Hotel groups need a delivery robot that takes meals, drinks, towels and small parcels from the desk to guest rooms, mostly at night, when few staff are on duty. It drives itself along carpeted and tiled corridors, rides the lift, talks to the guest through a screen, and hands over only that guest's goods. It returns to charge by itself, and can also be charged by plug.

The groups buy fleets under multi-year framework contracts. Bids are scored on downtime, repair by ordinary site technicians and a tidy, friendly look. It is a middle-priced product: cost matters, but not before reliability.

Each delivery locks separately and stays locked without power. Staff must be able to get goods out, and push the robot away, when its electrics are dead. An emergency stop takes power from everything that moves the robot or its closures.

The maker assembles and tests in-house. It buys from the usual range of machine shops, foundries, forges, plastics and rubber moulders, printers, extruders, sheet-metal firms, and electronics and harness makers.

| Need | Target or limit |
|---|---|
| Volume | 3,000 a year |
| Payload | four deliveries of 5 kg, 20 kg in all |
| Largest parcel in each compartment, kept upright | 300 x 160 mm, 220 mm high |
| Length, width, height, closed | 620, 530, 1,200 mm |
| Empty mass, for two people to lift | 60 kg |
| Speed, laden, level floor | 0.7 m/s |
| Ramp, laden | 1 in 12 |
| Lift sill gap, laden, from rest | 30 mm |
| Door threshold, laden, from rest | 10 mm |
| Sideways push at 1 m height, empty, without falling | 50 N |
| Force of a moving closure on a hand | 75 N |
| Supply and rated draw | 48 V, 120 W |
| Running time per charge | 9 h |

# The design

**What the corridor asks of the drive**

I budget 48 kg empty, but a first tally of the pieces comes nearer 52 kg, so I size for 72 kg laden, or 706 N. On a 1 in 12 ramp the slope takes 59 N, and carpet at 5 % takes 35 N. That is 94 N, or 4.0 Nm at each of two 170 mm wheels. Hub motors rated at 5 Nm cover it, and at 90 rpm they give 0.8 m/s. They need no gearbox, belt or outside bearing.

**Four deliveries in one small footprint**

Four compartments stacked singly fail on height. Four 220 mm parcels over a 268 mm base reach 1,148 mm, which leaves 52 mm for every floor and the screen. Two cabins, each split by a lift-out divider, fit instead. Each half tray is 178 mm wide between wall and divider guide, and about 235 mm high at its lowest rear corner.

The battery hangs under the base plate between the wheels, where its 4 kg helps stability.

**Keeping two wheels pressed to an uneven floor**

The drive wheels sit in the middle, so the robot turns on the spot, with a caster near each corner. If all six were rigid, a dip under a drive wheel would leave it hanging. Each wheel therefore has its own trailing arm and coil-over damper, with about 15 mm of travel each way.

The spring gives 15.5 N/mm x 18.5 mm = 287 N. Through the arm that is 287 x 42/94 = 128 N at the wheel, and the wheel's own weight adds about 33 N, so 161 N in all. In reverse, thrust at the floor acts 52 mm below the pivot and lightens the wheel. At a friction of 0.6 both tyres then grip with 2 x 0.6 x 161/(1 + 0.6 x 52/94) = 145 N, still above the ramp's 94 N. A torsion bar between the arms would steady the body, but would take load off one wheel as the other climbs. I choose grip and accept more lean.

The arm is forged 6061-T6. Two M6 screws and a plate clamp the axle's flats. At 7 kN a screw, the plate sees 7,000 x 10.5/(21.6 x 7.94²/6) = 324 MPa, so it is S355; S235 would yield. Only 31 MPa is in hand, less than the preload's scatter, so the plate must be thicker or the tightening torque capped.

**Doors that open round a curved nose**

One door per cabin can't lock two deliveries apart. A rigid sliding door can't follow a front that curves into flat flanks. Each cabin gets two hinged leaves.

A hinge at the leaf's edge would show outside. I put a 10 mm shaft inside the body, and two forged goose-neck arms swing the leaf round the side shell's edge through 95 degrees. The lower leaves then reach about 440 mm from the centre plane, and sweep some 85 mm ahead of the nose, so the robot must stand off from the room door.

On the ramp, a 0.9 kg leaf with its centre 0.2 m out needs 0.9 x 9.8 x 0.2 x sin 4.8° = 0.15 Nm. The drive gives 1.5 Nm, from a worm gearmotor through 11 and 33 teeth, and takes 2.4 s a stroke. Its 0.7 Nm slip clutch passes 2.1 Nm at the shaft. That is about 8 N at the free edge, and 64 N at 33 mm from the shaft, in the hinge gap. A magnet in the shaft shows the leaf's true angle past the clutch.

Solenoid latches hold the leaves shut without power. Release cables run to pull rings behind the lower rear shell, so staff take out four screws to reach them. That is slow, but keeps guests out.

**Holding the latches level with the doors**

Doors hang on the posts, while latches sit on decks. The top deck reaches 212 mm ahead of the front posts and carries the head. A latch mouth allows only 0.8 mm of offset, so this overhang can't be left free. An 8 mm steel rod on each side stands on the lower deck and props the middle and top decks on spring pins. A 10 mm square bar across the top deck leads the head's weight out to the rods. The same rods stop the opened doors' arms.

**Seeing, stopping and wiring**

One lidar looks through a slot 39 mm high and scans 270 degrees. The blind quarter behind it is closed by a hollow wedge, inside which the cables climb. Stereo cameras, sonars and a switching edge round the nose watch for what the scan plane misses ahead, and a camera looks up through the crown. Nothing watches behind, so the controller holds reversing to a creep of 0.1 m/s, and the rear bumper needs a switching edge too, above its opening for the dock. The control board's ten-pin nose plug is full, so the edge's input, and its cable's way past the charging contacts, have to be worked out.

Each of the stop button's two contacts feeds its own relay, and either relay cuts wheels and door motors. The computers stay on and the doors stay locked. There is no friction brake yet, so staff can push the robot. With the drive power off, the motor phases are shorted; this slows it but doesn't hold it on a slope.

One door board behind each cabin serves its motors, latches and fans, so one trunk and one network cable link base and head. Wheel leads cross to the chassis in slack loops.

**Making three thousand a year**

The visible covers are ABS mouldings, mostly with 3 mm walls. Thermoforming would give the skin but not the bosses, pegs and tongues that hide the fixings. The covers are split so that nearly all leave their moulds in one direction, without slides: side shells sideways, doors at 45 degrees.

The base plate is laser-cut, and the decks and brackets are also bent, which needs no dies of their own and allows late changes. Pivot clevises, 6,000 a year, are stamped. Door arms, 24,000 a year, justify forging dies, and the gears are sintered. Posts and deck bars are sawn from square bar and drilled in jigs.

Motors, casters, dampers, latches, battery, computers, sensors and display are bought.

**Building and repairing it**

Wheel units, casters, battery and electronics go on the base plate first. Decks, posts and cabins follow, then the top deck and head frame as one bench-built unit, the door drives, the stop rods, the screen and the covers. The leaves go on near the end, screwed on with their arms swung open. The battery tray comes off downward after the battery's two plugs and four lock nuts. A hatch held by magnets covers the main switch and charging socket.

**Check against the brief**

- Parcel: met; where it stands, each half is about 320 mm long, 178 mm wide and 235 mm high. Payload: 2 x 10 = 20 kg by rating; the sag of tray, liner and foam pads has to be worked out.
- Size: met, about 553 x 478 x 1,088 mm.
- Mass: met on budget (48 kg) and on the tally (about 52 kg), which leaves 60 - 52 = 8 kg for the brakes and the larger battery; to be weighed with them.
- Speed: met, 0.8 m/s.
- Ramp: met for climbing, 4.0 of 5 Nm; missed for holding still. The robot creeps if left there, so its controller never parks it on a ramp. An emergency stop or flat battery can still strand it there, so both drive wheels need spring-applied brakes with a hand release, strong enough to hold the slope's 59 N but too weak to pitch the robot forward in an emergency stop. Their room in the hubs, mass and current are still open.
- Sill gap: to be tested. In reverse, thrust moves 61 N from the drive wheels to the casters, which trail by 24 mm. With a centred load the leading pair carries (384 + 61) x 199/350 = 253 N. It needs 253 x tan 23.6° = 111 N, or about 136 N with carpet drag, against 145 N of grip.
- Threshold: missed in reverse from rest. At the limit of grip the same pair carries 264 N and needs 264 x tan 42.8° = 244 N, against 145 N; about 4.5 mm is the limit on tile, less on carpet, and higher ones need a run-up, which a creep rules out. Forward thrust presses the wheels down, so 10 mm may pass on the motors' peak torque; to be tested. The robot turns on the spot, so its controller takes every threshold and lift sill nose first.
- Side push: missed, as 50 N isn't assured with the casters turned inward. I estimate about 70 N to overturn with them straight, but it leans nearly 3 degrees from about 32 N, and casters swivelled inward narrow its base. The casters must stand further out, until it holds 50 N with them turned inward; their swivel room has to be worked out.
- Closure force: to be tested; 64 N by calculation.
- Supply: 48 V met. Computers, sensors and display take 40 W of the 120 W, fans and lights 8 W; the other 72 W, at half efficiency and 0.8 m/s, push with 45 N against 35 N on level carpet. That leaves (45 - 35) x 0.8/0.5 = 16 W for the brakes. Ramps draw more for a short time. To be tested.
- Running time: missed with fans and lights on. Driving half the time at a mean of 65 W gives 576/65 = 8.9 h. Fully laden on carpet throughout, the mean is nearer 76 W, which gives 7.6 h. The battery must therefore grow to at least 76 x 9 = 684 Wh, plus the brakes' draw and a reserve for ageing, and gets heavier; the casters' swing limits its length.
- Emergency stop and a latch for each leaf: provided. Separate deliveries: missed, as a guest at one open door can lift the divider, or reach round its front edge, some 30 mm short of the closed lower leaf. It needs a staff-only catch and a longer front. Hand release: the rings free the latches, but the flush upper leaves need a finger grip. Pushing effort with the brakes released and the phases shorted: to be tested.
- Charging: dock contacts and socket provided; docking to be tested. Lift calls: the link to the lift's control has to be worked out. Downtime and repair: not shown; changing a battery, latch or motor, covers included, has to be timed.
- Volume: the processes suit 3,000 a year. Price: not costed.

The model that follows doesn't yet have the rear switching edge, the wheel brakes, the wider caster stance, the larger battery, the secured and longer divider, the upper leaves' grips or the axle clamp's thicker plate or torque cap, and its release waits for all of them.

design.py (build123d, millimetres) builds the pieces and their assembly, and ends with product, the parts list, where each made piece names the folder of its shop programs. Its other words: bodies: what moves as one, the first standing still; joins: how the copies of a body hold; joints: a tree, each at 0 in the pose drawn; stops: copies that meet at the end of a range; loops: pins that close a linkage; couples: gears, screws, belts and cables; rolls: how it runs on the floor; springs: their two ends; cables: drawn only; order: each copy with the way it comes from, and how far; show: about six seconds of the product at work; along: threaded on before the wire is fixed; carries: the load of its use; yearly: how many are made in a year; spec: the ratings, loads, sizes and flows of such a product; drives: what moves each axis; tools: tool points with their payload; harnesses: wires and cables with their ends, holds and runs, cut to length. Part 1 of 5:

FILE: design.py
"""Hotel delivery robot: two cabins behind four powered doors, on a sprung two-wheel base with four casters.

x is forward, y is to the robot's left, z is up; the origin lies on the floor under the drive axle.
"""

import math
from functools import cache

from build123d import *


X, Y, Z = Vector(1, 0, 0), Vector(0, 1, 0), Vector(0, 0, 1)
SIDES = (1, -1)  # left, right
FAR = 400  # past every outer face
LEAD_IN = 0.5  # chamfer of seats and shaft ends

# ---- Skin
WALL, SEAM, DOOR_GAP, DRAFT = 3, 0.6, 3, 1
FULLNESS = 3.4  # exponent of the body's oval
SCREEN_SLOPE = 25
HEAD = Plane(Location((46, 0, 1035), (0, SCREEN_SLOPE, 0)))  # u runs down the glass, w out of it
# Sections of the body: rear x and z, front x and z, half width
BODY_ROWS = [(-263, 30, 263, 30, 223), (-270, 105, 270, 105, 231), (-274, 185, 273, 185, 236), (-275, 275, 269.5, 275, 238.3),
             (-273, 370, 262, 370, 239), (-270, 475, 253, 472, 239), (-266, 588, 243.5, 577, 239), (-260, 705, 234.5, 675, 239),
             (-252, 825, 226.5, 754, 238), (-229, 927, 219, 819, 234.5), (-187, 1001, 210, 870, 226), (-152, 1050, 197, 909, 214.5),
             (-124, 1077.5, 182, 938, 203.5), (-94, 1085.5, 169, 962, 195), (-66, 1087, 158, 983, 188), (-40, 1087.5, 148, 1002, 181)]
WAIST_Z, SHOULDER_Z, HEM_Z = 579, 853, 80.6
SLOT_Z, SLOT_END, SLOT_RIM = (216, 255), -58, (3, 1)  # lidar slot, and the width and depth of the rebate round it
WEDGE = [(167, 10), (-84, 260)]  # back wall of the slot: the lidar's blind quarter
BAND_Z, DOOR_TOP, BEZEL_Z = (578, 602), 948, 950
LEAF_BEVELS, HEAD_GROOVE = ((5, 1.3), (9, 1.3)), (7, 1.1)  # width and depth: under the waist band, round the brow; along the bezel
HOOP_W, HOOP_END_U, BEZEL_NOSE_U, LIGHT_W = (-55, -28), -62, 152, -80
# Seams as seen from the side: x, z
DOOR_EDGE = [(125, 240), (112, 438), (103, 580), (96, 700), (92, 780), (93, 830), (101, 864), (113, 888), (123, 910), (128, 932), (126, 950)]
REAR_SEAM = [(-200, 60), (-207, 180), (-211, 320), (-211, 580), (-210, 750), (-207, 870)]
APRON_SEAM = [(116, 230), (120, 170), (125, 118), (135, 95), (156, HEM_Z)]
SKIRT_TOP = [(-215, 80), (-190, 80, 20), (-168, 63, 30), (134, 63, 30), (156, 80)]
# The scoop's lower edge from its tip backward: x, z, height of the flare over it
SCOOP = [(74, 995, 90), (60, 950, 85), (45, 921, 66), (28, 899, 56), (10, 880, 49), (-10, 865, 42), (-33, 856, 38), (-62, SHOULDER_Z, 36)]
NECK_X, NECK_FOOT, NECK_TOP = 20, (225, 215, 890), (164, 204)  # plan centre; half length, half width (and z) of its ovals
FACET, FACET_FADE_Z = (23, 6), (780, 1040)  # behind the doors: width and depth; where it fades out
STEP = [(232, SLOT_Z[0]), (248, 176)]  # slanted wall of the stereo cameras: x, z
STEREO_Y, STEREO_Z, STEREO_WINDOW = 72, 196, (35, 13)
SONAR_Y, SONAR_Z, SONAR_PITCH, SONAR_HOLE, SONAR_X = 120, 157, 27, 20, (243, 255)
LIDAR_X = 198
START_Y, START_Z, START_D = -213, 237, 12  # start button, in the slot's back wall
MICROPHONE = (101, -86)  # in the cover glass: u, y
VENT_Y, VENT_Z = 131, (510, 770)
HATCH_Z, HATCH = 357, (92, 95, 28)  # width, height, corner radius
STOP_W, STOP_U, SPEAKER_W, SPEAKER_Y, SPEAKER_U, SPEAKER_EARS = -116, -163, -157, 110, -146, 35
STOP_FLARE = (-167.5, 44.6, 55)  # dished mouth of the stop button's recess: u, diameter, angle
GRILLE_Y, GRILLE_D = 113, 66
CROWN_X, CROWN_D, CROWN_FLAT, CROWN_EYE = -91, 42, 20.8, (18, 0.4)
GLASS, GLASS_T, TAPE, ACTIVE, PANEL = (121, 185), 2, 0.2, (144, 257), (160, 270, 6)  # 11.6 inch display
BOW = Plane((173, 0, 941), x_dir=(0, 1, 0), z_dir=(math.cos(math.radians(28)), 0, math.sin(math.radians(28))))
BOW_HALF, BOW_PEG_Y, BROW_SCREW = 88.4, 58, (30, 931)
SURROUND_Z, SURROUND_SEAMS, SURROUND = (40, 80, 97), (-202, 157), (275, 231, 3.8)  # half length, half width, fullness
LENS_Y = {1: 160, -1: 115}  # where the corner lenses begin, at the front and at the rear
SURROUND_HOLE_D, BUMPER_HOLES, SKIRT_HOLE = 6, {1: (80, 86), -1: (85, 72)}, (-190, 62)  # y and z in the bumpers, x and z in the skirts

# ---- Chassis
PLATE_Z, PLATE_T = 100, 3.42  # its own M4 threads carry only covers and light brackets
PLATE_TOP = PLATE_Z + PLATE_T
WHEEL_D, WHEEL_WIDTH, WHEEL_Y, AXLE_D, AXLE_FLATS = 170, 50, 180, 15, 12
AXLE_Z = WHEEL_D / 2
CASTER_X, CASTER_Y, CASTER_D, CASTER_TRAIL, CASTER_HOLES = 175, 122, 75, 24, 46
ARM_Y, PIVOT, TRAVEL = 136, (94, 52), 9  # 9 degrees give 15 at the wheel; the low pivot keeps the thrust from jacking the body
DAMPER_X, DAMPER_Z = 52, (88, 178)
CLEVIS_T, CLEVIS_GAP, CLEVIS_DROP, CLEVIS_HOLES, PIVOT_SEAT_X = 3.04, 24, 22, 26, 100
CLEVIS_LENGTH, CLEVIS_SHOULDER, CLEVIS_TIP = 44, 12, (9, 11, 8)  # the tip's half width, its length past the pin, and its radius
BUSH_D, BUSH_LENGTH, BUSH_FLANGE, ARM_FLOAT = 12, 9, (18, 1), 0.4  # flanged bushes to ISO 3547
ARM_WIDTH, FORGED_WIDTH = CLEVIS_GAP - 2 * BUSH_FLANGE[1] - ARM_FLOAT, 24
PIN_D, CLAMP_T, CLAMP_HOLES, CLAMP_GAP = 10, 7.94, 30, 0.3
TOWER_T, TOWER_X, TOWER_WEB_Y, TOWER_FOOT_Y = 4.76, (16, 88), 111, 80
TOWER_Z = DAMPER_Z[1] + CLEVIS_DROP
BUFFER_X = -46
BATTERY, THIN = (180, 224, 54), 1.52
BATTERY_FLANGE_X = (114, -103)  # studs of its tray
BATTERY_PAD_T, BATTERY_GAP = 3, 2  # the pack lies between squeezed pads
BATTERY_Z = PLATE_Z - BATTERY_GAP
BATTERY_FLOOR = BATTERY_Z - BATTERY[2] - BATTERY_GAP
PILLARS = [(x, s * y) for x, y in ((130, 27), (-125, 190)) for s in SIDES]
BUMPER_WELL, SKIRT_WELL, FLOOR_WELL, WELL_FLOOR = (238, 120), (101, 211), (80, ARM_Y), 2.5
SIDE_LUGS, APRON_LUGS, LUG_T = [(119, 204), (-145, 199)], [(244, 50), (222, 148)], 3
LAMPS = [(198, 178, 42), (-222, 152, 147)]  # x, y, and the way they shine
CONTACT_X, CONTACT_Y, CONTACT_Z, CONTACT_EAR, CONTACT_SCREW_Y = -245, 40, 32, 82, 22
RAIL_Z, RAIL_T, RAIL_LEG_X, RAIL_LEG_Y, RAIL_STUD = 48, 4.76, 232, (30, 76), (215, 63)  # behind the collision strip
STRIP_PLUG, STRIP_TAIL = (250, 0, 59), (9, 5.5)  # the strip's tail lies over the rail: its socket, and its width and height

# ---- Frame and cabins
DECK_Z, DECK_T, TOP_DECK_Z = (268, 594), 2.28, 912  # upper faces
POST, POST_Z, FRONT_POST, REAR_POST = 20, (266, 846), (-50, 216), (-180, 180)
DECK_Y, DECK_REAR = FRONT_POST[1] - POST / 2, REAR_POST[0] + POST / 2
DECK_SIDE_SCREWS, DECK_REAR_SCREW, TOP_SCREWS_Z = (13, 28), 20, (818, 834)
SILL_SCREWS = [(208, 0), (190, 135), (190, -135)]
SPACER, SPACER_TUBE = (sum(TOWER_X) - FLOOR_WELL[0], ARM_Y), (10, 2.5)  # from each tower to the lower deck
BAR, CROSS_BAR_X, SIDE_BAR = 10, 132, (-56, 186)  # square bars under the decks
STIFFENER, STIFFENER_SEAT, CROSS_BAR = (210, (6, 44, 130, 204)), 78, (320, (8, 100, 220, 312))  # length, and places of the screws
TOP_BAR_X, TOP_BAR = 85, (416, (6, 148, 268, 410))  # lies on the top deck, and carries its front from one stop rod to the other
SIDE_SCREWS_Z, SIDE_PEGS_Z = ((314, 530), (655, 745)), ((380, 545), (650, 720))
CABIN_SCREW_Z, PLUG_D = 209, 12  # shell screws that are reached through plugged holes in the cabin, over the tray
REAR_SCREWS_Z, REAR_PEG_Z, PEG_D = (332, 557), 632, 6
ARCH_LUG = (96, 180, 927)  # its screw is reached through the door opening
DOWEL_D, DOWEL_LENGTH, DOWEL_SEAT, DOWEL_HOLE, DECK_DOWELS_Z = 3, 24, 2.98, 3.1, (20.5, 10)  # in the front and the rear posts
LINER_WALL, LINER_REAR, JAMB_X, LINER_DRAFT = 3, -160, 86, 0.6
CABIN_HALF, CABIN_Z, CABIN_FRONT = 195, (8, 309), (228, 174)  # inside, at the jamb; front edges of floor and roof
LINER_SCREWS_Z, FAN_Y, FAN_Z, FAN_HOLES, STUD_X = (90, 170), 125, 195, 50, LINER_REAR - 9
LINER_SPRUE, SPRUE_D = (DECK_REAR, 0, 174), 4.5
TRAY_FLOOR, TRAY_TOP, TRAY_HALF, TRAY_REAR, DIVIDER_T = 21.5, 190, 185, -150, 4
TRAY_STOP_X, TRAY_STOP_T, DIVIDER_TOP = 205, 2, 288  # the divider leaves room under the roof to lift the tray over its stop
HEAD_PLATE_W, HEAD_LEG_U, HEAD_LEG_X = -31, -144, 150
BEZEL_SCREWS_U, BEZEL_SCREW_W, HEAD_FLANGE_Y = (-42, 46), -45, 176  # from the sides, behind the upper side shells
HOOP_SCREW, NECK_SCREW, HEAD_FEET = (-112, 140), (52, -105), [(x, s * 55) for x in (-150, 164) for s in SIDES]
CAMERA_Z = 1050

# ---- Door drives; heights are from the deck
HINGE, SWING = (64, 216), 95
SHAFT_D, SHAFT_END_D, SHAFT_FLAT, GEAR_FLAT, SHAFT_Z = 10, 8, 3, 4.3, (14, 300)
DOOR_ARM_Z, DOOR_ARM_H, DOOR_ARM_W, GOOSE_R, ARM_SLOT_X = (19, 295), 10, 10, 66, 22
STOP_ROD_D, STOP_ROD_HOLE, STOP_ROD_R, STOP_ROD_ANGLE = 8, 8.2, 46, -15  # from the shaft; the spokes of an open door's arms lie against it
SPOKE_ANGLE = STOP_ROD_ANGLE - SWING - math.degrees(math.asin((STOP_ROD_D + DOOR_ARM_W) / 2 / STOP_ROD_R))
LEAF_PULL, LEAF_FOOT, LEAF_SCREWS = 45, 38, (77, 92)  # the arm's foot faces this way, this far from the shaft
CARRIER_T, CARRIER_Z, CARRIER_WIDTH, CARRIER_SCREWS_Z, CARRIER_DOWELS_Z = 3.04, (50, 225), 30, (92, 200), (78, 186)
MODULE, PINION_TEETH, GEAR_TEETH, PRESSURE_ANGLE, BACKLASH, PROFILE_SHIFT = 1, 11, 33, 25, 0.08, 0.15
CENTRES = MODULE * (PINION_TEETH + GEAR_TEETH) / 2
MOTOR_HOLES = [(x, s * 9) for x in (6, -27) for s in SIDES]
MAGNET_D, MAGNET_SEAT = 4, 1.5  # in the shaft's lower end, over the angle sensor
LOCK_D, LOCK_LENGTH, LOCK_TAIL, LOCK_HOLES, LOCK_HEIGHT = 20, 15, 32, 13, 26  # electric latches; the height is from the deck that carries them
STRIKE_T, STRIKE_NECK, STRIKE_HEAD, CATCH_Z, CATCH_STROKE = 4, 4, 8, (11, 13), 3
LOCK_T, LOCK_WIDTH, LOCK_SCREWS = 3.04, 22, (-14, -26)
LOCK_FEET = [(217, 40, DECK_Z[1] - DECK_T), (150, 88, TOP_DECK_Z)]  # under the middle deck, and on the top deck
LOCK_EYE, LOCK_STIRRUP, BOWDEN_D = LOCK_TAIL + 3, LOCK_TAIL + 14, 3  # the catch's eye, and the seat of its release cable's sheath
RELEASE_X, RELEASE_Y, RELEASE_Z, RELEASE_D = -236, (11, 33), 460, 6  # pull rings of the lower and the upper latches, under the service panel's top flange

# ---- Boards: size, and the places of their holes
BOARD_T, STANDOFF, E_TRAY_Z, E_TRAY_X, SENSOR_Z = 1.6, 10, PLATE_TOP + 15, (-198, 102), 174
BOARDS = {"power": (110, 160), "driver": (132, 60), "control": (70, 140), "door": (70, 110), "head": (80, 90), "end": (66, 26)}
BOARD_HOLES = {name: [(s * (w / 2 - 4.5), t * (h / 2 - 4.5)) for s in SIDES for t in SIDES] for name, (w, h) in BOARDS.items()}
BOARD_HOLES["end"] = [(-17, 0), (2, 0)]
END_BOARD_X = -18  # from the door shaft
DOOR_BOARD_Z = 130

# Nets of the plugs, from pin 1
TRUNK = ["+24V", "GND", "+12V", "GND", "CANH", "CANL", "STOP_A", "STOP_B"]
DRIVER_LINK = ["+12V_BASE", "GND", "CANH", "CANL", "BRAKE_OFF"]
CONTROL_LINK = DRIVER_LINK + ["PRECHARGE", "ENABLE", "STOP_A_OK", "STOP_B_OK", "V_PACK", "V_DRIVE", "V_DOCK", "V_JACK"]
PHASES, WHEEL_SENSORS = ["U", "V", "W"], ["+5V", "GND", "HALL_A", "HALL_B", "HALL_C", "ENC_A", "ENC_B", "HEAT"]
NOSE = ["+5V", "GND", "TRIG_L", "ECHO_L", "+5V", "GND", "TRIG_R", "ECHO_R", "BUMPER", "GND"]
SERIAL, END_SENSORS, START = ["GND", "TX", "RX"], ["+3V3", "GND", "ANGLE"], ["START", "GND"]
LAMP, FAN, LIGHT = ["+12V_BASE", "LAMP_LOW"], ["+24V", "FAN_LOW"], ["+12V", "BAND_LOW"]
LOCK_NETS = {side: ["+24V", f"LOCK_{side}_LOW", f"LATCHED_{side}", "GND"] for side in "LR"}
STOP_LOOP, SPEAKER_PAIRS = ["STOP_FEED", "STOP_A", "STOP_FEED", "STOP_B"], ["L_P", "L_N", "R_P", "R_N"]
DISPLAY_LINK = ["+12V", "GND", "TX", "RX", "LINE_L", "LINE_R", "GND"]


def door_nets(side):
    return [f"M1_{side}", f"M2_{side}", "+3V3", "GND", "+3V3", "GND", *(f"{net}_{side}" for net in ("ENC_A", "ENC_B", "ANGLE"))]


# ---------------------------------------------------------------- Sketch and feature helpers

def tan(degrees):
    return math.tan(math.radians(degrees))


def polar(radius, degrees):
    return radius * math.cos(math.radians(degrees)), radius * math.sin(math.radians(degrees))


def head(u, y, w):
    """A point of the head, in the robot's frame."""
    return HEAD.from_local_coords((u, y, w))


def head_xz(u, w):
    return head(u, 0, w).X, head(u, 0, w).Z


def shifted(points, dx=0, dy=0):
    return [(p[0] + dx, p[1] + dy, *p[2:]) for p in points]


def both_sides(points):
    """Half an outline, and its mirror image across the first axis."""
    return points + [(p[0], -p[1], *p[2:]) for p in reversed(points) if p[1]]


def left_and_right(points):
    """Half an outline, and its mirror image across the second axis."""
    return points + [(-p[0], *p[1:]) for p in reversed(points) if p[0]]


def outline(points, plane=Plane.XY):
    """A face through corners (x, y), rounded corners (x, y, radius) and lists of points, which are splines."""
    runs, edges = [], []
    for k, p in enumerate(points):
        if isinstance(p, list):
            runs.append((Vector(p[0][:2]), Vector(p[-1][:2]), Edge.make_spline([Vector(q[:2]) for q in p])))
        elif len(p) == 2:
            runs.append((Vector(p), Vector(p), None))
        else:
            before, after, corner = points[k - 1], points[(k + 1) % len(points)], Vector(p[:2])
            a = (Vector((before[-1] if isinstance(before, list) else before)[:2]) - corner).normalized()
            b = (Vector((after[0] if isinstance(after, list) else after)[:2]) - corner).normalized()
            half = math.acos(a.dot(b)) / 2
            start, end = corner + a * p[2] / math.tan(half), corner + b * p[2] / math.tan(half)
            middle = corner + (a + b).normalized() * p[2] * (1 / math.sin(half) - 1)
            runs.append((start, end, Edge.make_three_point_arc(start, middle, end)))
    for (_, end, edge), (start, _, _) in zip(runs, runs[1:] + runs[:1]):
        edges += [edge] * (edge is not None) + ([Edge.make_line(end, start)] if (end - start).length > 1e-6 else [])
    face = Face(Wire(edges))
    return plane * (face if face.normal_at().Z > 0 else -face)


def side_view(points, y0=-FAR, y1=FAR):
    """A prism across the robot, from an outline in x and z."""
    return Solid.extrude(outline(points, Plane.XZ.offset(-y0)), Y * (y1 - y0))


def front_view(points, x0=0, x1=FAR):
    """A prism along the robot, from an outline in y and z."""
    return Solid.extrude(outline(points, Plane.YZ.offset(x0)), X * (x1 - x0))


def block(x, y, z):
    """A box between the two limits given for each axis."""
    return Solid.make_box(*(abs(b - a) for a, b in (x, y, z)), Plane((min(x), min(y), min(z))))


def rod(at, way, d, length, draft=0):
    """A cylinder, or a cone that widens along its way by the draft."""
    plane = Plane(Vector(at), z_dir=Vector(way))
    return Solid.make_cone(d / 2, d / 2 + length * tan(draft), length, plane) if draft else Solid.make_cylinder(d / 2, length, plane)


def led_in(at, way, d, length, both_ends=False):
    """A bore with a lead-in at its mouth, or at both ends."""
    r = d / 2
    far = [(r, length - LEAD_IN), (r + LEAD_IN, length)] if both_ends else [(r, length)]
    return Plane(Vector(at), z_dir=Vector(way)) * turned([(0, 0), (r + LEAD_IN, 0), (r, LEAD_IN), *far, (0, length)])


def grown(corners, by):
    """An anticlockwise outline of rounded corners, moved outward all round."""
    points, out = [Vector(p[:2]) for p in corners], []
    for k, p in enumerate(points):
        a, b = (p - points[k - 1]).normalized(), (points[(k + 1) % len(points)] - p).normalized()
        q = p + (a + b).cross(Z) * by / (1 + a.dot(b))
        out.append((q.X, q.Y, corners[k][2] + by * math.copysign(1, a.cross(b).Z)))
    return out


def oval_radius(a, b, degrees, fullness=FULLNESS):
    c, s = polar(1, degrees)
    return (abs(c / a) ** fullness + abs(s / b) ** fullness) ** (-1 / fullness)


def oval(a, b, plane=Plane.XY, centre=0, fullness=FULLNESS, count=40):
    """A superellipse of half axes a and b, as a face."""
    unit = [polar(oval_radius(1, 1, 360 * k / count, fullness), 360 * k / count) for k in range(count)]
    points = [plane.from_local_coords((centre + a * x, b * y, 0)) for x, y in unit]
    return Face(Wire([Edge.make_spline(points, periodic=True, parameters=list(range(count + 1)))]))


def oval_drum(a, b, z0, z1, lean=0, centre=0, fullness=FULLNESS, seam=1):
    """An oval solid that measures a and b at z0, and leans in by so many degrees toward z1."""
    less = abs(z1 - z0) * tan(lean)
    ends = [oval(seam * (a - d), seam * (b - d), Plane.XY.offset(z), centre, fullness).outer_wire() for z, d in ((z0, 0), (z1, less))]
    return Solid.make_loft(ends, ruled=True)


def insert_hole(at, way, depth, draft=0.6):
    """Seat of an M4 heat-set insert, cored on down to the wall; the insert's knurl and the plastic that it moves are left out"""
    seat = rod(at, way, 5, min(depth, 6.5), -0.7 * (draft == DRAFT))
    return seat.fuse(rod(at, way, 4.6, depth, -draft)) if depth > 7.5 else seat


def well(at, way, depth):
    """A screw well whose floor bears at this point: its body, and its hollow."""
    return rod(at, way, 12.5, depth, DRAFT), rod(Vector(at) + way * WELL_FLOOR, way, 8.4, depth + 8, DRAFT).fuse(rod(at, way, 4.5, 4))


def lug(at, way, up, length):
    """A forked tab that lies on a plate round a screw, and runs along its way to the shell."""
    plane, grow = Plane(Vector(at), x_dir=way, z_dir=up), length * tan(0.6)
    tab = side_view([(-6, 0.24), (length, 0.18 - grow), (length, LUG_T + grow - 0.03), (-6, LUG_T - 0.09)], -10, 10)
    fork = outline([(-6, 2.4), (2.4, 2.25, 2.2), (2.4, -2.25, 2.2), (-6, -2.4), (-6, -7), (length, -8), (length, 8), (-6, 7)], Plane.XY.offset(-2))
    return plane * (tab & Solid.extrude(fork, Z * 8))


# ---------------------------------------------------------------- The skin, from which the covers are cut

@cache
def skin(inset=0):
    """The body's outer form, or the same so far inside it."""
    rows = [(Vector(xr, 0, zr), Vector(xf, 0, zf), half) for xr, zr, xf, zf, half in BODY_ROWS]
    sections = []
    for k, (rear, front, half) in enumerate(rows):
        below, above = rows[max(k - 1, 0)], rows[min(k + 1, len(rows) - 1)]
        along = (front - rear).normalized()
        up = along.cross(Y)
        rear += along * inset / (above[0] - below[0]).normalized().dot(up)
        front -= along * inset / (above[1] - below[1]).normalized().dot(up)
        half -= inset * math.hypot(1, 2 * (above[2] - below[2]) / (above[0] + above[1] - below[0] - below[1]).dot(up))
        sections.append(oval((front - rear).length / 2, half, Plane((rear + front) / 2, along, up)).outer_wire())
    return Solid.make_loft(sections)


def reach(at, way, form=None):
    """How far it is from a point inside to the skin."""
    hits = (form or skin()).find_intersection_points(Axis(at, way))
    return max((point - Vector(at)).dot(Vector(way)) for point, _ in hits)


def bosses(points, way, form=None, draft=0.6):
    """Insert bosses that stand from the skin to these points: their bodies, and their holes."""
    lengths = [reach(p, way, form) for p in points]
    return [rod(p, way, 8.4, n + 8, draft) for p, n in zip(points, lengths)], [insert_hole(p, way, n - 5.5, draft) for p, n in zip(points, lengths)]


def pegs(points, way):
    """Cross-ribbed pillars that stand from the skin to these points, each with a peg that locates in a post's hole."""
    out = []
    for p in points:
        length, plane = reach(p, way) + 8, Plane(Vector(p), x_dir=Z, z_dir=way)
        ends = []
        for z in (0, length):
            t, r = 0.9 + z * tan(0.6), 5 + z * tan(2)
            ends.append(outline(both_sides([(r, t), (t, t), (t, r), (-t, r), (-t, t), (-r, t)]), plane.offset(z)).outer_wire())
        peg = rod(Vector(p) - way * 3, way, PEG_D - 0.3, 3) & Solid.extrude(Face(ends[0]), way * -3)
        out.append(Solid.make_loft(ends, ruled=True).fuse(peg))
    return out


def tongues(strips):
    """Tabs under an upper shell's lower edge, which lie behind the shell below."""
    out = []
    for x, y in strips:
        root = block(x, y, (WAIST_Z + SEAM / 2, WAIST_Z + 2.5)) & skin(WALL / 2)
        out.append(root.fuse(block(x, y, (WAIST_Z - 6, WAIST_Z + 1)) & skin(WALL + 0.2)) - skin(WALL + 2))
    return out


@cache
def facet_lines():
    """Level lines across the channel that runs down behind the left doors, for its slope and for its floor: a point and a direction."""
    edge, slope, floor = Edge.make_spline([Vector(p) for p in DOOR_EDGE]).positions([k / 700 for k in range(701)]), [], []
    for z in range(240, 985, 24):
        share = min(1, (FACET_FADE_Z[1] - z) / (FACET_FADE_Z[1] - FACET_FADE_Z[0]))
        x, (width, depth) = min(edge, key=lambda p: abs(p.Y - z)).X - DOOR_GAP, (share * size for size in FACET)
        crease, foot, lip = (Vector(x - back, reach((x - back, 0, z), Y) - under, z) for back, under in ((width, 0), (0.4 * width, depth), (0, depth)))
        slope.append((crease, (foot - crease).normalized()))
        floor.append((lip, (lip - foot).normalized()))
    return slope, floor


@cache
def facet(inset=0):
    """What the channel takes off the skin."""
    slope, floor = (Face.make_surface_from_array_of_points([[p + along * a - Z.cross(along) * inset for a in span] for p, along in lines], tol=0.1)
                    for lines, span in zip(facet_lines(), ((-8, 14, 36), (-36, -14, 8))))
    return Solid.extrude(slope, Y * 35) & Solid.extrude(floor, Y * 16)


def scoop(grow=0):
    """The opening for the neck cover, under the hoop."""
    tip = [(60 + grow, 962), (53 + grow, 971 + grow), head_xz(18, HOOP_W[0] + grow)]
    lower = [(x + grow * min(height / 36 - 1, 1), z - grow * 36 / height) for x, z, height in SCOOP[:0:-1]]
    return side_view([(-FAR, SHOULDER_Z - grow), lower + tip, head_xz(-FAR, HOOP_W[0] + grow)])


@cache
def neck_net():
    """Points of the neck: a cone from its foot to the light band, flared out to the shoulder and the scoop."""
    rim = [(Vector(x, reach((x, 0, z), Y), z), height) for x, z, height in SCOOP]
    for angle in (118, 127, 135, 142, 149, 157, 165, 173, 180):
        centre, way = Vector(NECK_X, 0, SHOULDER_Z), Vector(polar(1, angle))
        rim.append((centre + way * reach(centre, way), SCOOP[-1][2]))
    net = []
    for point, height in rim:
        angle, start = math.degrees(math.atan2(abs(point.Y), point.X - NECK_X)), point.Z + height / 14
        foot, top = oval_radius(*NECK_FOOT[:2], angle), oval_radius(*NECK_TOP, angle)
        top += 8 * polar(1, angle)[0] * polar(1, angle)[1] ** 4  # draft of the flanks
        top_z = head(0, 0, LIGHT_W).Z - (NECK_X + polar(top, angle)[0] - head(0, 0, LIGHT_W).X) * tan(SCREEN_SLOPE)
        lean = (top - foot) / max(top_z - NECK_FOOT[2], 90)
        flare = math.hypot(point.X - NECK_X, point.Y) - top - lean * (start - top_z)
        levels = [start + height * s for s in (-0.1, 0, 0.12, 0.27, 0.45, 0.7, 1)] + [start + height + h for h in (18, 45, 85, 135, 195)]
        radii = [top + lean * (z - top_z) + flare * max(1 - (z - start) / height, 0) ** 3 for z in levels]
        net.append([Vector(*polar(r, angle), z) + X * NECK_X for r, z in zip(radii, levels)])
    return net + [[Vector(p.X, -p.Y, p.Z) for p in column] for column in net[-2::-1]]


@cache
def neck(inset=0):
    """The neck's outer form, or the same so far inside it, filled toward the front."""
    net, moved = neck_net(), []
    for i, column in enumerate(net):
        before, after = net[max(i - 1, 0)], net[min(i + 1, len(net) - 1)]
        rises = [column[min(j + 1, len(column) - 1)] - column[max(j - 1, 0)] for j in range(len(column))]
        moved.append([p - (b - a).cross(rise).normalized() * inset for p, a, b, rise in zip(column, before, after, rises)])
    curves = [Edge.make_spline(column, parameters=[0, 1, 2, 3, 4, 5, 6.1, 7.8, 10.3, 14, 18.6, 24.1]) for column in moved]
    face = Face.make_surface_from_array_of_points([[c.position_at((k / 23) ** 1.6) for k in range(24)] for c in curves], tol=0.1, min_deg=3)
    return Solid.extrude(face, HEAD.x_dir * (FAR + 10 * inset))


def wedge(inset=0):
    """The slot's back wall, as a solid behind it."""
    ends = [outline(both_sides(shifted(WEDGE, -(inset + lean) * 1.4) + [(-FAR, WEDGE[1][1])]), Plane.XY.offset(z)).outer_wire()
            for z, lean in ((SLOT_Z[0] - 60, -2), (SLOT_Z[0] + 60, 2))]
    return Solid.make_loft(ends, ruled=True)


@cache
def slot_form(inset=0):
    """All that lies under the slot's floor: the floor, the cameras' step, the nose between them, and the wedge."""
    (x0, z0), (x1, z1) = shifted(STEP, -0.7 * inset, -inset)
    with BuildPart() as form:
        add(side_view([(-FAR, 120), (-FAR, z0), (x0, z0, 5 - inset), (x1, z1, 2 + inset), (FAR, z1), (FAR, 120)], -260, 260))
        nose = front_view(left_and_right([(60 - 1.3 * inset, 168), (19 - inset / 2, z0 - 2, 14 - inset)]), 220, 300)
        add(nose & side_view([(200, 150), (200, z0 - 3), (260 - inset / 2, z0 - 3, 16 - inset), (290 - inset, 170), (290 - inset, 150)]))
        add(wedge(inset))
    return form.part


def surround(inset=0, z0=SURROUND_Z[0], z1=SURROUND_Z[1], end=-1):
    """The form of the black base surround."""
    less = inset + (z0 - SURROUND_Z[0]) * tan(DRAFT)
    return oval_drum(SURROUND[0] - less, SURROUND[1] + 1 - less, z0, z1, DRAFT, -1, SURROUND[2], -end)


def upstand(end, z0, region):
    """A part of the thin ring on the bumpers, which the corner lenses continue."""
    return (oval_drum(272.5, 233.5, z0, PLATE_Z, DRAFT, seam=-end) & region) - oval_drum(269.8, 230.8, z0 - 1, PLATE_Z + 1, -DRAFT, seam=-end)


def bow_form(inset=0):
    """Two lobes and a knot, in the bow's own frame."""
    lobe = [(15, 19.5 - inset), (34, 23 - inset), (58, 26.5 - inset), (77 - inset / 2, 23 - inset), (87 - inset, 11 - inset / 2), (89 - inset, 0)]
    knot = [(-14.9, 19.5 - inset), (0, 22 - inset), (14.9, 19.5 - inset)]
    profile = outline([[(-x, r) for x, r in lobe[::-1]], [(-15, knot[0][1]), knot[1], (15, knot[0][1])], lobe])
    return Solid.revolve(profile, 180, Axis.X).transform_geometry(Matrix([[1, 0, 0, 0], [0, 1, 0, 0], [0, 0, 1.4, 0], [0, 0, 0, 1]]))


# ---------------------------------------------------------------- Covers

def slot_mouth(grow=0):
    low, high = SLOT_Z[0] - grow, SLOT_Z[1] + grow
    return side_view([(FAR, low), (SLOT_END - grow, low, 12 + grow), (SLOT_END - grow, high, 12 + grow), (FAR, high)])


def side_region(level):
    """Outline of the lower or upper left side shell."""
    edge = shifted(DOOR_EDGE, -DOOR_GAP)
    if level:
        arch = [edge + [(116, 966), head_xz(72, HOOP_W[1] - SEAM / 2)], head_xz(HOOP_END_U + SEAM / 2, HOOP_W[1] - SEAM / 2)]
        region = side_view([*arch, head_xz(HOOP_END_U + SEAM / 2, -120), (-FAR, 900), (-FAR, 240)], 100) - scoop(SEAM / 2)
        region -= block((-FAR, FAR), (0, FAR), (0, WAIST_Z + SEAM / 2))
    else:
        hem = shifted(SKIRT_TOP[:-1], 0, SEAM) + [shifted(APRON_SEAM[::-1], -SEAM)]
        region = side_view([(-FAR, HEM_Z), *hem[1:], edge, (-FAR, BEZEL_Z)], 100) & block((-FAR, FAR), (0, FAR), (0, WAIST_Z - SEAM / 2))
        region -= slot_mouth()
    return region - side_view([(-2 * FAR, 60), shifted(REAR_SEAM, SEAM / 2), (-2 * FAR, 1000)])


def side_screws(level):
    """Where a left side shell's screws cross the middles of the posts."""
    return [(*REAR_POST, z) for z in SIDE_SCREWS_Z[level]] + [(*FRONT_POST, DECK_Z[level] + CABIN_SCREW_Z)]


@cache
def side_shell(level):
    bodies, holes = bosses([(x, y + POST / 2, z) for x, y, z in side_screws(level)], Y)
    tabs = [(ARCH_LUG, X)] if level else [((x, y, PLATE_Z), -Z) for x, y in SIDE_LUGS]
    with BuildPart() as shell:
        add(side_region(level))
        add(skin(WALL) - facet(WALL), mode=Mode.SUBTRACT)
        # Bosses, pegs, lugs and tongues
        add(bodies + pegs([(FRONT_POST[0], FRONT_POST[1] + POST / 2, z) for z in SIDE_PEGS_Z[level]], Y))
        add([lug(at, Y, up, reach(at, Y) + 4) for at, up in tabs])
        add(skin(), mode=Mode.INTERSECT)
        add(facet(), mode=Mode.SUBTRACT)
        add(holes, mode=Mode.SUBTRACT)
        if level:
            add(tongues([((x, x + 40), (150, FAR)) for x in (-130, -30)]))
            add(head_groove(), mode=Mode.SUBTRACT)
        else:
            add(slot_mouth(SLOT_RIM[0]) - skin(SLOT_RIM[1]), mode=Mode.SUBTRACT)
    return shell.part


def mirrored(part):
    with BuildPart() as other:
        add(part.mirror(Plane.XZ))
    return other.part


def make_lower_side_left():
    return side_shell(0)


def make_lower_side_right():
    return mirrored(side_shell(0))


def make_upper_side_left():
    return side_shell(1)


def make_upper_side_right():
    return mirrored(side_shell(1))


def lamp_notch(y):
    """Lets a corner lamp shine under a shell's hem into its lens"""
    return [(y - 13, HEM_Z), (y - 11, HEM_Z + 12, 3), (y + 11, HEM_Z + 12, 3), (y + 13, HEM_Z)]


def rear_region(z0, z1):
    return side_view([(-FAR, 60), shifted(REAR_SEAM, -SEAM / 2), (-FAR, 900)]) & block((-FAR, 0), (-300, 300), (z0, z1))


def chevrons(z):
    """Two vents, each a broad and a narrow chevron of slots."""
    with BuildSketch(Plane.YZ.offset(-225)) as slots:
        for side in SIDES:
            for row in range(-4, 5):
                for offset, length in ((10, 20), (-9, 10)):
                    with Locations((side * (VENT_Y + offset - 2.4 * abs(row)), z + 4.4 * row)):
                        Rectangle(length, 2)
    return slots.sketch


def hatch_outline(grow, x):
    with BuildSketch(Plane.YZ.offset(x)) as shape:
        with Locations((0, HATCH_Z)):
            RectangleRounded(HATCH[0] + 2 * grow, HATCH[1] + 2 * grow, HATCH[2] + grow)
    return shape.sketch


def make_lower_rear_shell():
    wells = [well((REAR_POST[0] - POST / 2, s * REAR_POST[1], z), -X, 60) for z in REAR_SCREWS_Z for s in SIDES]
    with BuildPart() as shell:
        add(rear_region(HEM_Z, WAIST_Z - SEAM / 2))
        add([front_view(lamp_notch(s * 165), 0, -FAR) for s in SIDES], mode=Mode.SUBTRACT)
        add(skin(WALL), mode=Mode.SUBTRACT)
        add([body for body, _ in wells])
        add(skin(), mode=Mode.INTERSECT)
        add([hollow for _, hollow in wells], mode=Mode.SUBTRACT)
        extrude(chevrons(VENT_Z[0]), amount=-60, mode=Mode.SUBTRACT)
        extrude(hatch_outline(SEAM / 2, -250), amount=-40, mode=Mode.SUBTRACT)
        with BuildSketch(Plane.YZ.offset(-250)):  # finger notch
            with Locations((0, HATCH_Z + HATCH[1] / 2 + 1)):
                SlotOverall(24, 10)
        extrude(amount=-40, mode=Mode.SUBTRACT)
    return shell.part


def make_upper_rear_shell():
    bodies, holes = bosses([(REAR_POST[0] - POST / 2, s * REAR_POST[1], DECK_Z[1] + CABIN_SCREW_Z) for s in SIDES], -X)
    with BuildPart() as shell:
        add(rear_region(WAIST_Z + SEAM / 2, SHOULDER_Z - SEAM / 2))
        add(skin(WALL), mode=Mode.SUBTRACT)
        add(bodies + pegs([(REAR_POST[0] - POST / 2, s * REAR_POST[1], REAR_PEG_Z) for s in SIDES], -X))
        add(skin(), mode=Mode.INTERSECT)
        add(holes, mode=Mode.SUBTRACT)
        extrude(chevrons(VENT_Z[1]), amount=-60, mode=Mode.SUBTRACT)
        add(tongues([((-FAR, -200), (s * 50, s * 100)) for s in SIDES]))
    return shell.part


SERVICE_X, HATCH_MAGNETS = -254, [(s * 34, HATCH_Z + s * 16) for s in SIDES]  # face of the panel behind the hatch


def make_hatch():
    with BuildPart() as hatch:
        extrude(hatch_outline(-SEAM / 2, -250), amount=-40)
        add(skin(WALL), mode=Mode.SUBTRACT)
        add([rod((SERVICE_X, y, z), -X, 11.6, 30, DRAFT) for y, z in HATCH_MAGNETS])
        add(skin(), mode=Mode.INTERSECT)
        for y, z in HATCH_MAGNETS:
            add([rod((SERVICE_X, y, z), -X, 8.1, 3), rod((SERVICE_X, y, z), -X, 7, 15.5, -DRAFT)], mode=Mode.SUBTRACT)
        with BuildSketch(Plane.YZ.offset(-250)):  # keyhole-shaped thumb recess
            with Locations((0, HATCH_Z + 31)):
                Circle(6)
                RectangleRounded(5, 12, 2, align=(Align.CENTER, Align.MAX))
        add(extrude(amount=-40, mode=Mode.PRIVATE) - skin(0.8), mode=Mode.SUBTRACT)
    return hatch.part


def apron_region():
    top = left_and_right([*lamp_notch(190), (FAR, HEM_Z), (FAR, SLOT_Z[0]), (183, SLOT_Z[0], 12), (158, STEP[1][1], 14), (53, STEP[1][1], 14), (30, 202, 22)])
    return front_view(top) & side_view([APRON_SEAM, (170, 70), (FAR, 70), (FAR, 230)], -300, 300)


SONARS = [s * SONAR_Y + t * SONAR_PITCH / 2 for s in SIDES for t in SIDES]


def make_apron():
    tabs = [(x, s * y, PLATE_Z) for x, y in APRON_LUGS for s in SIDES]
    with BuildPart() as apron:
        add(apron_region())
        add(skin(WALL), mode=Mode.SUBTRACT)
        add([rod((SONAR_X[0], y, SONAR_Z), X, SONAR_HOLE + 4, 32, 0.6) for y in SONARS])
        add([lug(at, X, -Z, reach(at, X) + 8) for at in tabs])
        add(skin(), mode=Mode.INTERSECT)
        add([rod((SONAR_X[0], y, SONAR_Z), X, SONAR_HOLE - 0.3, 40, 0.6) for y in SONARS], mode=Mode.SUBTRACT)
    return apron.part


STEP_TILT = math.degrees(math.atan2(STEP[1][0] - STEP[0][0], STEP[0][1] - STEP[1][1]))
STEP_FACE = Plane(((STEP[0][0] + STEP[1][0]) / 2, 0, STEREO_Z), x_dir=Y, z_dir=X.rotate(Axis.Y, -STEP_TILT))


def stereo_windows():
    with BuildSketch(Plane.YZ.offset(230)) as windows:
        with Locations([(s * STEREO_Y, STEREO_Z) for s in SIDES]):
            SlotOverall(*STEREO_WINDOW)
    return windows.sketch


def floor_outline():
    return Solid.extrude(oval(269.4, 232.4, Plane.XY.offset(150), -0.3), Z * (SLOT_Z[1] - 0.3 - 150))


def start_seat():
    """Where the start button sits on the wedge, with z out of the wall."""
    point, normal = max(wedge().find_intersection_points(Axis((-100, START_Y, START_Z), X)), key=lambda hit: hit[0].X)
    return Plane(point, x_dir=Z.cross(normal), z_dir=normal).location


def slot_floor_moulding():
    foot = TOWER_Z + TOWER_T
    wells = [well((FLOOR_WELL[0], s * FLOOR_WELL[1], foot), Z, SLOT_Z[0] - foot - 1) for s in SIDES]
    with BuildPart() as floor:
        add(slot_form())
        add(slot_form(WALL), mode=Mode.SUBTRACT)
        add([body for body, _ in wells])
        add([hollow for _, hollow in wells] + [rod((LIDAR_X, 0, 205), Z, 57, 20)], mode=Mode.SUBTRACT)
        extrude(stereo_windows(), amount=20, mode=Mode.SUBTRACT)
        add(floor_outline(), mode=Mode.INTERSECT)
    return floor.part


def make_slot_floor():
    with BuildPart() as floor:
        add(slot_floor_moulding())
        with Locations(start_seat()):
            Cylinder(START_D / 2 + 0.1, 3 * WALL, mode=Mode.SUBTRACT)
    return floor.part


def make_stereo_window():
    with BuildPart() as window:
        with BuildSketch():
            RectangleRounded(STEREO_WINDOW[0] + 10, STEREO_WINDOW[1] + 11, 4)
        extrude(amount=1)
    return window.part


def sill_bosses(z0, z1):
    """Insert bosses that rise to a deck's underside: their bodies, and their holes."""
    return [rod((x, y, z1), -Z, 8.6, z1 - z0, DRAFT) for x, y in SILL_SCREWS], [insert_hole((x, y, z1), -Z, z1 - z0 - 0.5) for x, y in SILL_SCREWS]


def make_slot_roof():
    z = SLOT_Z[1]
    bodies, holes = sill_bosses(z + 2, DECK_Z[0] - DECK_T)
    with BuildPart() as roof:
        add(oval_drum(266, 231.5, z, z + 9, -2, -2))
        add(oval_drum(263.2, 228.7, z + 2.5, z + 10, -3, -2), mode=Mode.SUBTRACT)
        add(bodies)
        add(holes, mode=Mode.SUBTRACT)
        extrude(outline(both_sides(shifted(WEDGE, -7) + [(-FAR, WEDGE[1][1])]), Plane.XY.offset(z - 1)), amount=12, taper=-2, mode=Mode.SUBTRACT)
        for s in SIDES:  # room for the side shells' facets
            extrude(outline([(88, s * 232), (108, s * 221.5), (122, s * 219), (132, s * 232)], Plane.XY.offset(z - 1)), amount=12, taper=-2, mode=Mode.SUBTRACT)
    return roof.part


def make_waist_band():
    z0, z1 = BAND_Z
    bodies, holes = sill_bosses(z0 + 2, DECK_Z[1] - DECK_T)
    with BuildPart() as band:
        add(oval_drum(254, 239, z0, z1, 1.5, -11.5))
        add(oval_drum(250.6, 235.6, z0 + 2.5, z1 + 1, -DRAFT, -11.5), mode=Mode.SUBTRACT)
        add(bodies)
        add(holes, mode=Mode.SUBTRACT)
        ledge = both_sides([(0, 214), (120, 214, 60), (178, 170, 60), (180, 125, 40), (196, 70, 20), (228, 54, 6), (228, 26, 6), (199, 4)])
        extrude(outline(ledge, Plane.XY.offset(z0 - 1)), amount=5, mode=Mode.SUBTRACT)
        groove = front_view(left_and_right([(0.9, z0 + 1.5), (1.2, z1 + 1)]), 200)  # carries on the seam between the doors
        add(groove - oval_drum(253.2, 238.2, z0, z1 + 2, 1.5, -11.5, seam=-1), mode=Mode.SUBTRACT)
        add(side_view([(102.6, z0 - 1), (103.2, z1 + 1), (FAR, z1 + 1), (FAR, z0 - 1)]), mode=Mode.INTERSECT)
    return band.part


def brow_region(grow=0, top=BEZEL_Z - SEAM):
    return front_view(left_and_right([(96 + 1.3 * grow + 0.7 * (top - BEZEL_Z), top), (71 + grow / 2, 914 - grow, 28 + grow)]))


LEAF_WAY = Vector(polar(1, LEAF_PULL))
LEAF_FEET = [Vector(HINGE) + LEAF_WAY * LEAF_FOOT + LEAF_WAY.cross(Z) * along for along in LEAF_SCREWS]
STRIKE_SEATS = [Vector(foot) + up * LOCK_HEIGHT + LEAF_WAY * (LOCK_LENGTH + STRIKE_T) for foot, up in zip(LOCK_FEET, (-Z, Z))]
# Inner panels, which close each leaf to a box. Their outlines as seen along the pull: across from the shaft, z, corner radius
LEAF_VIEW = Plane(HINGE, x_dir=LEAF_WAY.cross(Z), z_dir=-LEAF_WAY)
INNER_OUTLINES = ([(64, 279, 8), (190, 279, 20), (210, 270, 20), (281, 270, 8), (265, 551, 8), (200, 551, 16), (178, 573, 16), (64, 573, 8)],
                  [(64, 605.5, 8), (145, 605.5, 20), (175, 635, 20), (259, 635, 8), (245, 820, 200), (230, 899, 8), (178, 899, 16), (160, 922, 12), (68, 922, 12), (64, 880, 100)])
INNER_DEPTH, INNER_WALL, INNER_FLANGE, INNER_Z, BOND, LEAF_BOSS_D = 15, 2, 7, ((265.5, 575.5), (604.5, 935)), 0.1, 11
INNER_PLAY = (0.2, 0.8)  # round the skin's tongues, with room for their draft


def leaf_region(level, less=0):
    """Outline of the lower or upper left door."""
    z0, z1 = ((SLOT_Z[1], BAND_Z[0] - 2), (BAND_Z[1] + 2, DOOR_TOP))[level]
    region = side_view([shifted(DOOR_EDGE, less), (FAR, BEZEL_Z), (FAR, 240)], 1.2 + less, 300) & block((0, 300), (0, 280), (z0 + less, z1 - less))
    return region - brow_region(2 + less, 960) if level else region


@cache
def inner_prism(level, grow, draft=0.6):
    """A prism along the pull, on an inner panel's outline; it widens toward the outside by the draft."""
    ends = [outline(grown(INNER_OUTLINES[level], grow + (out - 70) * tan(draft)), LEAF_VIEW.offset(-out)).outer_wire() for out in (-90, 110)]
    return Solid.make_loft(ends, ruled=True)

@cache
def leaf(level):
    """The outer skin. It shuts on an open gap, without a lip seal"""
    bodies, holes = bosses([STRIKE_SEATS[level]], LEAF_WAY)
    inset = INNER_WALL + INNER_PLAY[level]
    tongue = inner_prism(level, -inset, -0.6) - inner_prism(level, -inset - 1.7)
    with BuildPart() as door:
        add(leaf_region(level))
        add(skin(WALL), mode=Mode.SUBTRACT)
        add((tongue & LEAF_VIEW * block((100, 135), (0, DECK_Z[level] + 50), (-FAR, FAR))) - skin(WALL + 3))  # locates the inner panel
        add((tongue & LEAF_VIEW * block((0, 72), (DECK_Z[level] + 50, DECK_Z[level] + 250), (-FAR, FAR))) - skin(WALL + 3))
        add(bodies)
        add(skin(), mode=Mode.INTERSECT)
        add(holes, mode=Mode.SUBTRACT)
        face = max(door.faces().sort_by(SortBy.AREA)[-2:], key=lambda f: f.normal_at().dot(LEAF_WAY))
        round_brow = [e for e in face.edges() if e.center().Y < 100 and e.center().Z > 900]
        chamfer(round_brow if level else face.edges().sort_by(Axis.Z)[-1], *LEAF_BEVELS[level], reference=face)
    return door.part


def arm_recess(level, grow=0):
    """Seats the upper arm's foot, where the skin comes close to it."""
    with BuildPart() as recess:
        with BuildSketch(LEAF_VIEW.offset(-LEAF_FOOT - grow)):
            with Locations((LEAF_SCREWS[1] - 25, DECK_Z[level] + DOOR_ARM_Z[1])):
                Rectangle(70 + 0.8 * grow, DOOR_ARM_H + 5 + 0.8 * grow)
        extrude(amount=30, taper=-45)
    return recess.part


@cache
def inner_panel(level):
    """A pan that is bonded to the skin by its flange and its two ribs; the door arms' bosses stand on these ribs."""
    floor, feet = WALL + INNER_DEPTH, [foot + Z * (DECK_Z[level] + z) for z in DOOR_ARM_Z for foot in LEAF_FEET]
    lengths = [reach(p, LEAF_WAY, skin(floor)) for p in feet]
    rib = plan_view(both_sides([(out, 1.3 - out * tan(0.55)) for out in (-25, 70)]))
    with BuildPart() as panel:
        add(inner_prism(level, 0) - skin(floor))
        add(inner_prism(level, INNER_FLANGE, 0) - skin(WALL + BOND + INNER_WALL))
        add(arm_recess(level), mode=Mode.SUBTRACT)
        add([rod(p, LEAF_WAY, LEAF_BOSS_D, n + 6, 0.6) for p, n in zip(feet, lengths) if n > 0])
        sunk = [rod(p, LEAF_WAY, LEAF_BOSS_D, 30, -0.6) for p, n in zip(feet, lengths) if n < 0]
        hollow = inner_prism(level, -INNER_WALL).cut(arm_recess(level, INNER_WALL), *sunk, *(rib.moved(Location(foot, LEAF_PULL)) for foot in LEAF_FEET))
        add(hollow - skin(floor - INNER_WALL), mode=Mode.SUBTRACT)
        add(block((0, FAR), (0, FAR), INNER_Z[level]), mode=Mode.INTERSECT)
        add(skin(WALL + BOND), mode=Mode.INTERSECT)
        add([insert_hole(p, LEAF_WAY, max(n - 1, 10)) for p, n in zip(feet, lengths)], mode=Mode.SUBTRACT)
    return panel.part


def make_lower_inner_panel_left():
    return inner_panel(0)


def make_lower_inner_panel_right():
    return mirrored(inner_panel(0))


def make_upper_inner_panel_left():
    return inner_panel(1)


def make_upper_inner_panel_right():
    return mirrored(inner_panel(1))


def make_lower_door_left():
    return leaf(0)


def make_lower_door_right():
    return mirrored(leaf(0))


def make_upper_door_left():
    return leaf(1)


def make_upper_door_right():
    return mirrored(leaf(1))


BOW_PEGS = [BOW.from_local_coords((s * BOW_PEG_Y, -11, 0)) for s in SIDES]


def make_brow():
    bodies, holes = bosses([(HEAD_LEG_X, s * BROW_SCREW[0], BROW_SCREW[1]) for s in SIDES], X, draft=DRAFT)
    with BuildPart() as brow:
        add(brow_region())
        add(skin(WALL), mode=Mode.SUBTRACT)
        add(bodies)
        add(skin(), mode=Mode.INTERSECT)
        add(holes + [rod(p + BOW.z_dir * 3.5 - X * 10, X, 5.4, 20) for p in BOW_PEGS], mode=Mode.SUBTRACT)
    return brow.part


def make_bow():
    with BuildPart() as bow:
        add(bow_form() & block((-BOW_HALF, BOW_HALF), (-50, 50), (-1, 50)))
        add(bow_form(2.2).moved(Pos(0, 0, -0.01)), mode=Mode.SUBTRACT)
        add(skin(-0.1).moved(BOW.location.inverse()), mode=Mode.SUBTRACT)
        add([rod(BOW.to_local_coords(p), Z, 3, 32.2, 0.6) for p in BOW_PEGS])  # locating pins
    return bow.part


def grille():
    """Holes of the speaker grille, as y and w: two round fields, and a band between them under the stop button."""
    grid = [(7.5 * i, 6.5 * j) for i in range(-19, 20) for j in range(-4, 5)]
    rounds = [(y, SPEAKER_W + w) for y, w in grid if math.hypot(abs(y) - GRILLE_Y, w) < GRILLE_D / 2]
    return rounds, [(y, SPEAKER_W + w) for y, w in grid if abs(y) < 95 and w <= max(7 + 7 * (abs(y) > 25), abs(y) - 50) and (y, SPEAKER_W + w) not in rounds]


NECK_TONGUE_W = HOOP_W[0] + 3


def stop_flare(inset=0):
    u, d, angle = STOP_FLARE
    return rod(head(u + inset, 0, STOP_W), -HEAD.x_dir, d + inset, 9, angle)


def make_neck_cover():
    back = -HEAD.x_dir
    bodies, holes = bosses([head(HEAD_LEG_U, s * NECK_SCREW[0], NECK_SCREW[1]) for s in SIDES], back, neck())
    ears = [head(SPEAKER_U, s * SPEAKER_Y, SPEAKER_W + t * SPEAKER_EARS) for s in SIDES for t in SIDES]
    with BuildPart() as cover:
        add(scoop(-SEAM / 2) & skin())
        add(HEAD * block((-178, -150), (-10, 10), (HOOP_W[0] - 2, NECK_TONGUE_W)))  # tongue inside the hoop
        add(neck(WALL), mode=Mode.SUBTRACT)
        add(bodies + [rod(p, back, 6, 30, 0.6) for p in ears] + [rod(head(STOP_U + WALL, 0, STOP_W), back, 47, 20, 12), stop_flare(WALL)])
        add(neck(), mode=Mode.INTERSECT)
        add(holes + [rod(p, back, 2.3, 10) for p in ears], mode=Mode.SUBTRACT)
        # Recess of the stop button, with the 22 mm panel hole of IEC 60947-5-1
        add([rod(head(STOP_U, 0, STOP_W), back, 43, 25, 12), rod(head(STOP_U + 5, 0, STOP_W), back, 22.3, 10), stop_flare()], mode=Mode.SUBTRACT)
        with BuildSketch(Plane(head(SPEAKER_U, 0, 0), Y, HEAD.x_dir)):
            for field, size in zip(grille(), ((3.8, 2.8), (3, 1.4))):
                with Locations(field):
                    Rectangle(*size)
        extrude(amount=-30, mode=Mode.SUBTRACT)
    return cover.part


def head_slab(u, w):
    return side_view([head_xz(u[0], w[0]), head_xz(u[1], w[0]), head_xz(u[1], w[1]), head_xz(u[0], w[1])])


@cache
def head_groove():
    """Carries the channel behind the doors on round the head, under the bezel."""
    return bezel_region(-HEAD_GROOVE[0]) - skin(HEAD_GROOVE[1])


def make_hoop():
    # The hoop parts from the side shells over the scoops
    top = HOOP_W[1] - SEAM / 2
    opening = both_sides([(0, 180), (-88, 180, 8), (-100, 122, 8), (-138, 105, 20), (-159, 40, 30)])
    with BuildPart() as hoop:
        add(side_view([head_xz(-FAR, HOOP_W[0]), head_xz(HOOP_END_U, HOOP_W[0]), head_xz(HOOP_END_U - 0.4, top), head_xz(-FAR, top)]))
        add(skin(), mode=Mode.INTERSECT)
        add(skin(WALL) & head_slab((-FAR, 0), (-70, HEAD_PLATE_W)), mode=Mode.SUBTRACT)
        add(head_groove(), mode=Mode.SUBTRACT)
        extrude(outline(opening, HEAD.offset(HEAD_PLATE_W - 1)), amount=6, mode=Mode.SUBTRACT)
        add([rod(head(HOOP_SCREW[0], s * HOOP_SCREW[1], HEAD_PLATE_W - 1), HEAD.z_dir, 4.5, 6) for s in SIDES], mode=Mode.SUBTRACT)
    return hoop.part


def light_form(inset=0, past=0):
    """The light band's cone, in the head's frame."""
    return oval_drum(188.4 - inset + past * tan(9), 211.4 - inset + past * tan(9), HOOP_W[0] - 0.1 + past, LIGHT_W - past, 9, 7)


LIGHT_EDGE = [(-FAR, LIGHT_W + 0.5), (-70, LIGHT_W + 0.5, 200), (-4, -68, 10), (4, HOOP_W[0])]  # u, w


def make_light_band():
    with BuildPart() as band:
        add(light_form())
        add(light_form(2.4, 1), mode=Mode.SUBTRACT)
        add(side_view(LIGHT_EDGE + [(-FAR, HOOP_W[0])]), mode=Mode.INTERSECT)
    return band.part


def bezel_region(less=0):
    w = HOOP_W[1] + SEAM / 2 + less
    corner = [head_xz(72, w), (116.5 + less, 966.4 + less), (123.7 + less, BEZEL_Z + less)]
    return side_view([head_xz(-FAR, w), corner, (FAR, BEZEL_Z + less), (FAR, 1300), (-300, 1300)])


def crown_plug(grow=0):
    """A cone along the bezel's pull that meets the level crown in a circle."""
    plane, r = Plane((CROWN_X, 0, 1084), x_dir=Y, z_dir=HEAD.z_dir), CROWN_D / 2 + grow
    return Solid.make_loft([Wire([Edge.make_ellipse(r + w / 16, r * 6 / 7 + w / 16, plane.offset(w))]) for w in (-16, 16)], ruled=True)


def make_bezel():
    with BuildPart() as bezel:
        add(skin() & bezel_region())
        add(head_slab((-FAR, BEZEL_NOSE_U), (-90, 0)), mode=Mode.INTERSECT)
        add(skin(WALL) & head_slab((-FAR, FAR), (-90, -5)), mode=Mode.SUBTRACT)
        add([lug(head(u, s * HEAD_FLANGE_Y, BEZEL_SCREW_W), HEAD.z_dir, Y * s, -BEZEL_SCREW_W - 4) for u in BEZEL_SCREWS_U for s in SIDES])
        extrude(oval(GLASS[0] + 0.3, GLASS[1] + 0.3, HEAD.offset(-GLASS_T - TAPE)), amount=5, dir=HEAD.z_dir, mode=Mode.SUBTRACT)
        with BuildSketch(HEAD):
            RectangleRounded(PANEL[0] + 3, PANEL[1] + 3, 3)
        extrude(amount=-8, mode=Mode.SUBTRACT)
        add(crown_plug(0.05), mode=Mode.SUBTRACT)
    return bezel.part


def make_crown_window():
    with BuildPart() as window:
        add(crown_plug() & block((-FAR, 0), (-FAR, CROWN_FLAT), (1000, 1200)))  # flat for the gate
        add(skin(), mode=Mode.INTERSECT)
        add(skin(WALL), mode=Mode.SUBTRACT)
        add(crown_plug((CROWN_EYE[0] - CROWN_D) / 2) - skin(CROWN_EYE[1]), mode=Mode.SUBTRACT)  # sunk eye over the camera's lens
    return window.part


def ledge_opening(ears, end=-1):
    """What the surround's ledge leaves open, but for an ear at each screw well."""
    with BuildSketch(Plane.XY.offset(20)) as opening:
        add(oval(-end * (SURROUND[0] - 17), -end * (SURROUND[1] - 15), centre=-1))
        with Locations(ears):
            Circle(15, mode=Mode.SUBTRACT)
    return opening.sketch


DOCK_ARCH = left_and_right([(90, SURROUND_Z[0] - 1), (82, SURROUND_Z[0] + 7, 5)])  # over the dock's tongue: y, z
STRIP_NOTCH = left_and_right([(STRIP_TAIL[0] / 2 + 1.2, SURROUND_Z[0] - 1), (STRIP_TAIL[0] / 2 + 0.6, STRIP_PLUG[2] + 0.4, 1)])  # behind the collision strip


def rear_well_ribs():
    """Two gussets from the wall to each screw well, and a heel that bears under the base plate"""
    (low, ledge, _), x, ribs = SURROUND_Z, -BUMPER_WELL[0], []
    gusset = side_view([(x + 12, ledge - 1), (x + 12, ledge - 6), (x - 24, low + 4), (-FAR, low + 4), (-FAR, ledge - 1)]) & surround(WALL / 2)
    heel = side_view([(x + 5.4, ledge - 1), (x + 5.4, PLATE_Z), (x + 14, PLATE_Z), (x + 14.4, ledge - 1)])
    for y in (s * BUMPER_WELL[1] for s in SIDES):
        ribs += [gusset & front_view(shifted(left_and_right([(0.7, low), (1.1, ledge)]), y + s * 6), 0, -FAR) for s in SIDES]
        ribs.append(heel & front_view(shifted(left_and_right([(1.4, ledge - 1), (1.1, PLATE_Z)]), y), 0, -FAR))
    return ribs


def bumper(end):
    """The front (1) or rear (-1) part of the black surround."""
    low, ledge, top = SURROUND_Z
    ears, seam = [(end * BUMPER_WELL[0], s * BUMPER_WELL[1]) for s in SIDES], SURROUND_SEAMS[end > 0]
    wells = [well((x, y, PLATE_Z), -Z, PLATE_Z - ledge + 1) for x, y in ears]
    with BuildPart() as part:
        add(surround(end=end))
        add(side_view([(seam + end * 0.1, low - 1), (seam + end * 0.7, top + 1), (end * FAR, top + 1), (end * FAR, low - 1)]), mode=Mode.INTERSECT)
        add([body for body, _ in wells])
        add(upstand(end, ledge - 1, front_view(left_and_right([(LENS_Y[end] + 14, ledge - 2), (LENS_Y[end], top)]), 0, end * FAR)))
        add([hollow for _, hollow in wells], mode=Mode.SUBTRACT)
        add(front_view(STRIP_NOTCH if end > 0 else DOCK_ARCH, 0, end * FAR), mode=Mode.SUBTRACT)
        extrude(ledge_opening(ears, end), amount=70, dir=Z, mode=Mode.SUBTRACT)
        add(surround(WALL, low - 1, ledge - WALL, end), mode=Mode.SUBTRACT)
        if end < 0:
            add(rear_well_ribs())
    return part.part


def surround_holes(inside, way):
    """Mouths of the small holes in the surround, on lines from these points, each with the way in."""
    return [(Vector(p) + way * reach(p, way, surround(z1=PLATE_Z)), -way) for p in inside]
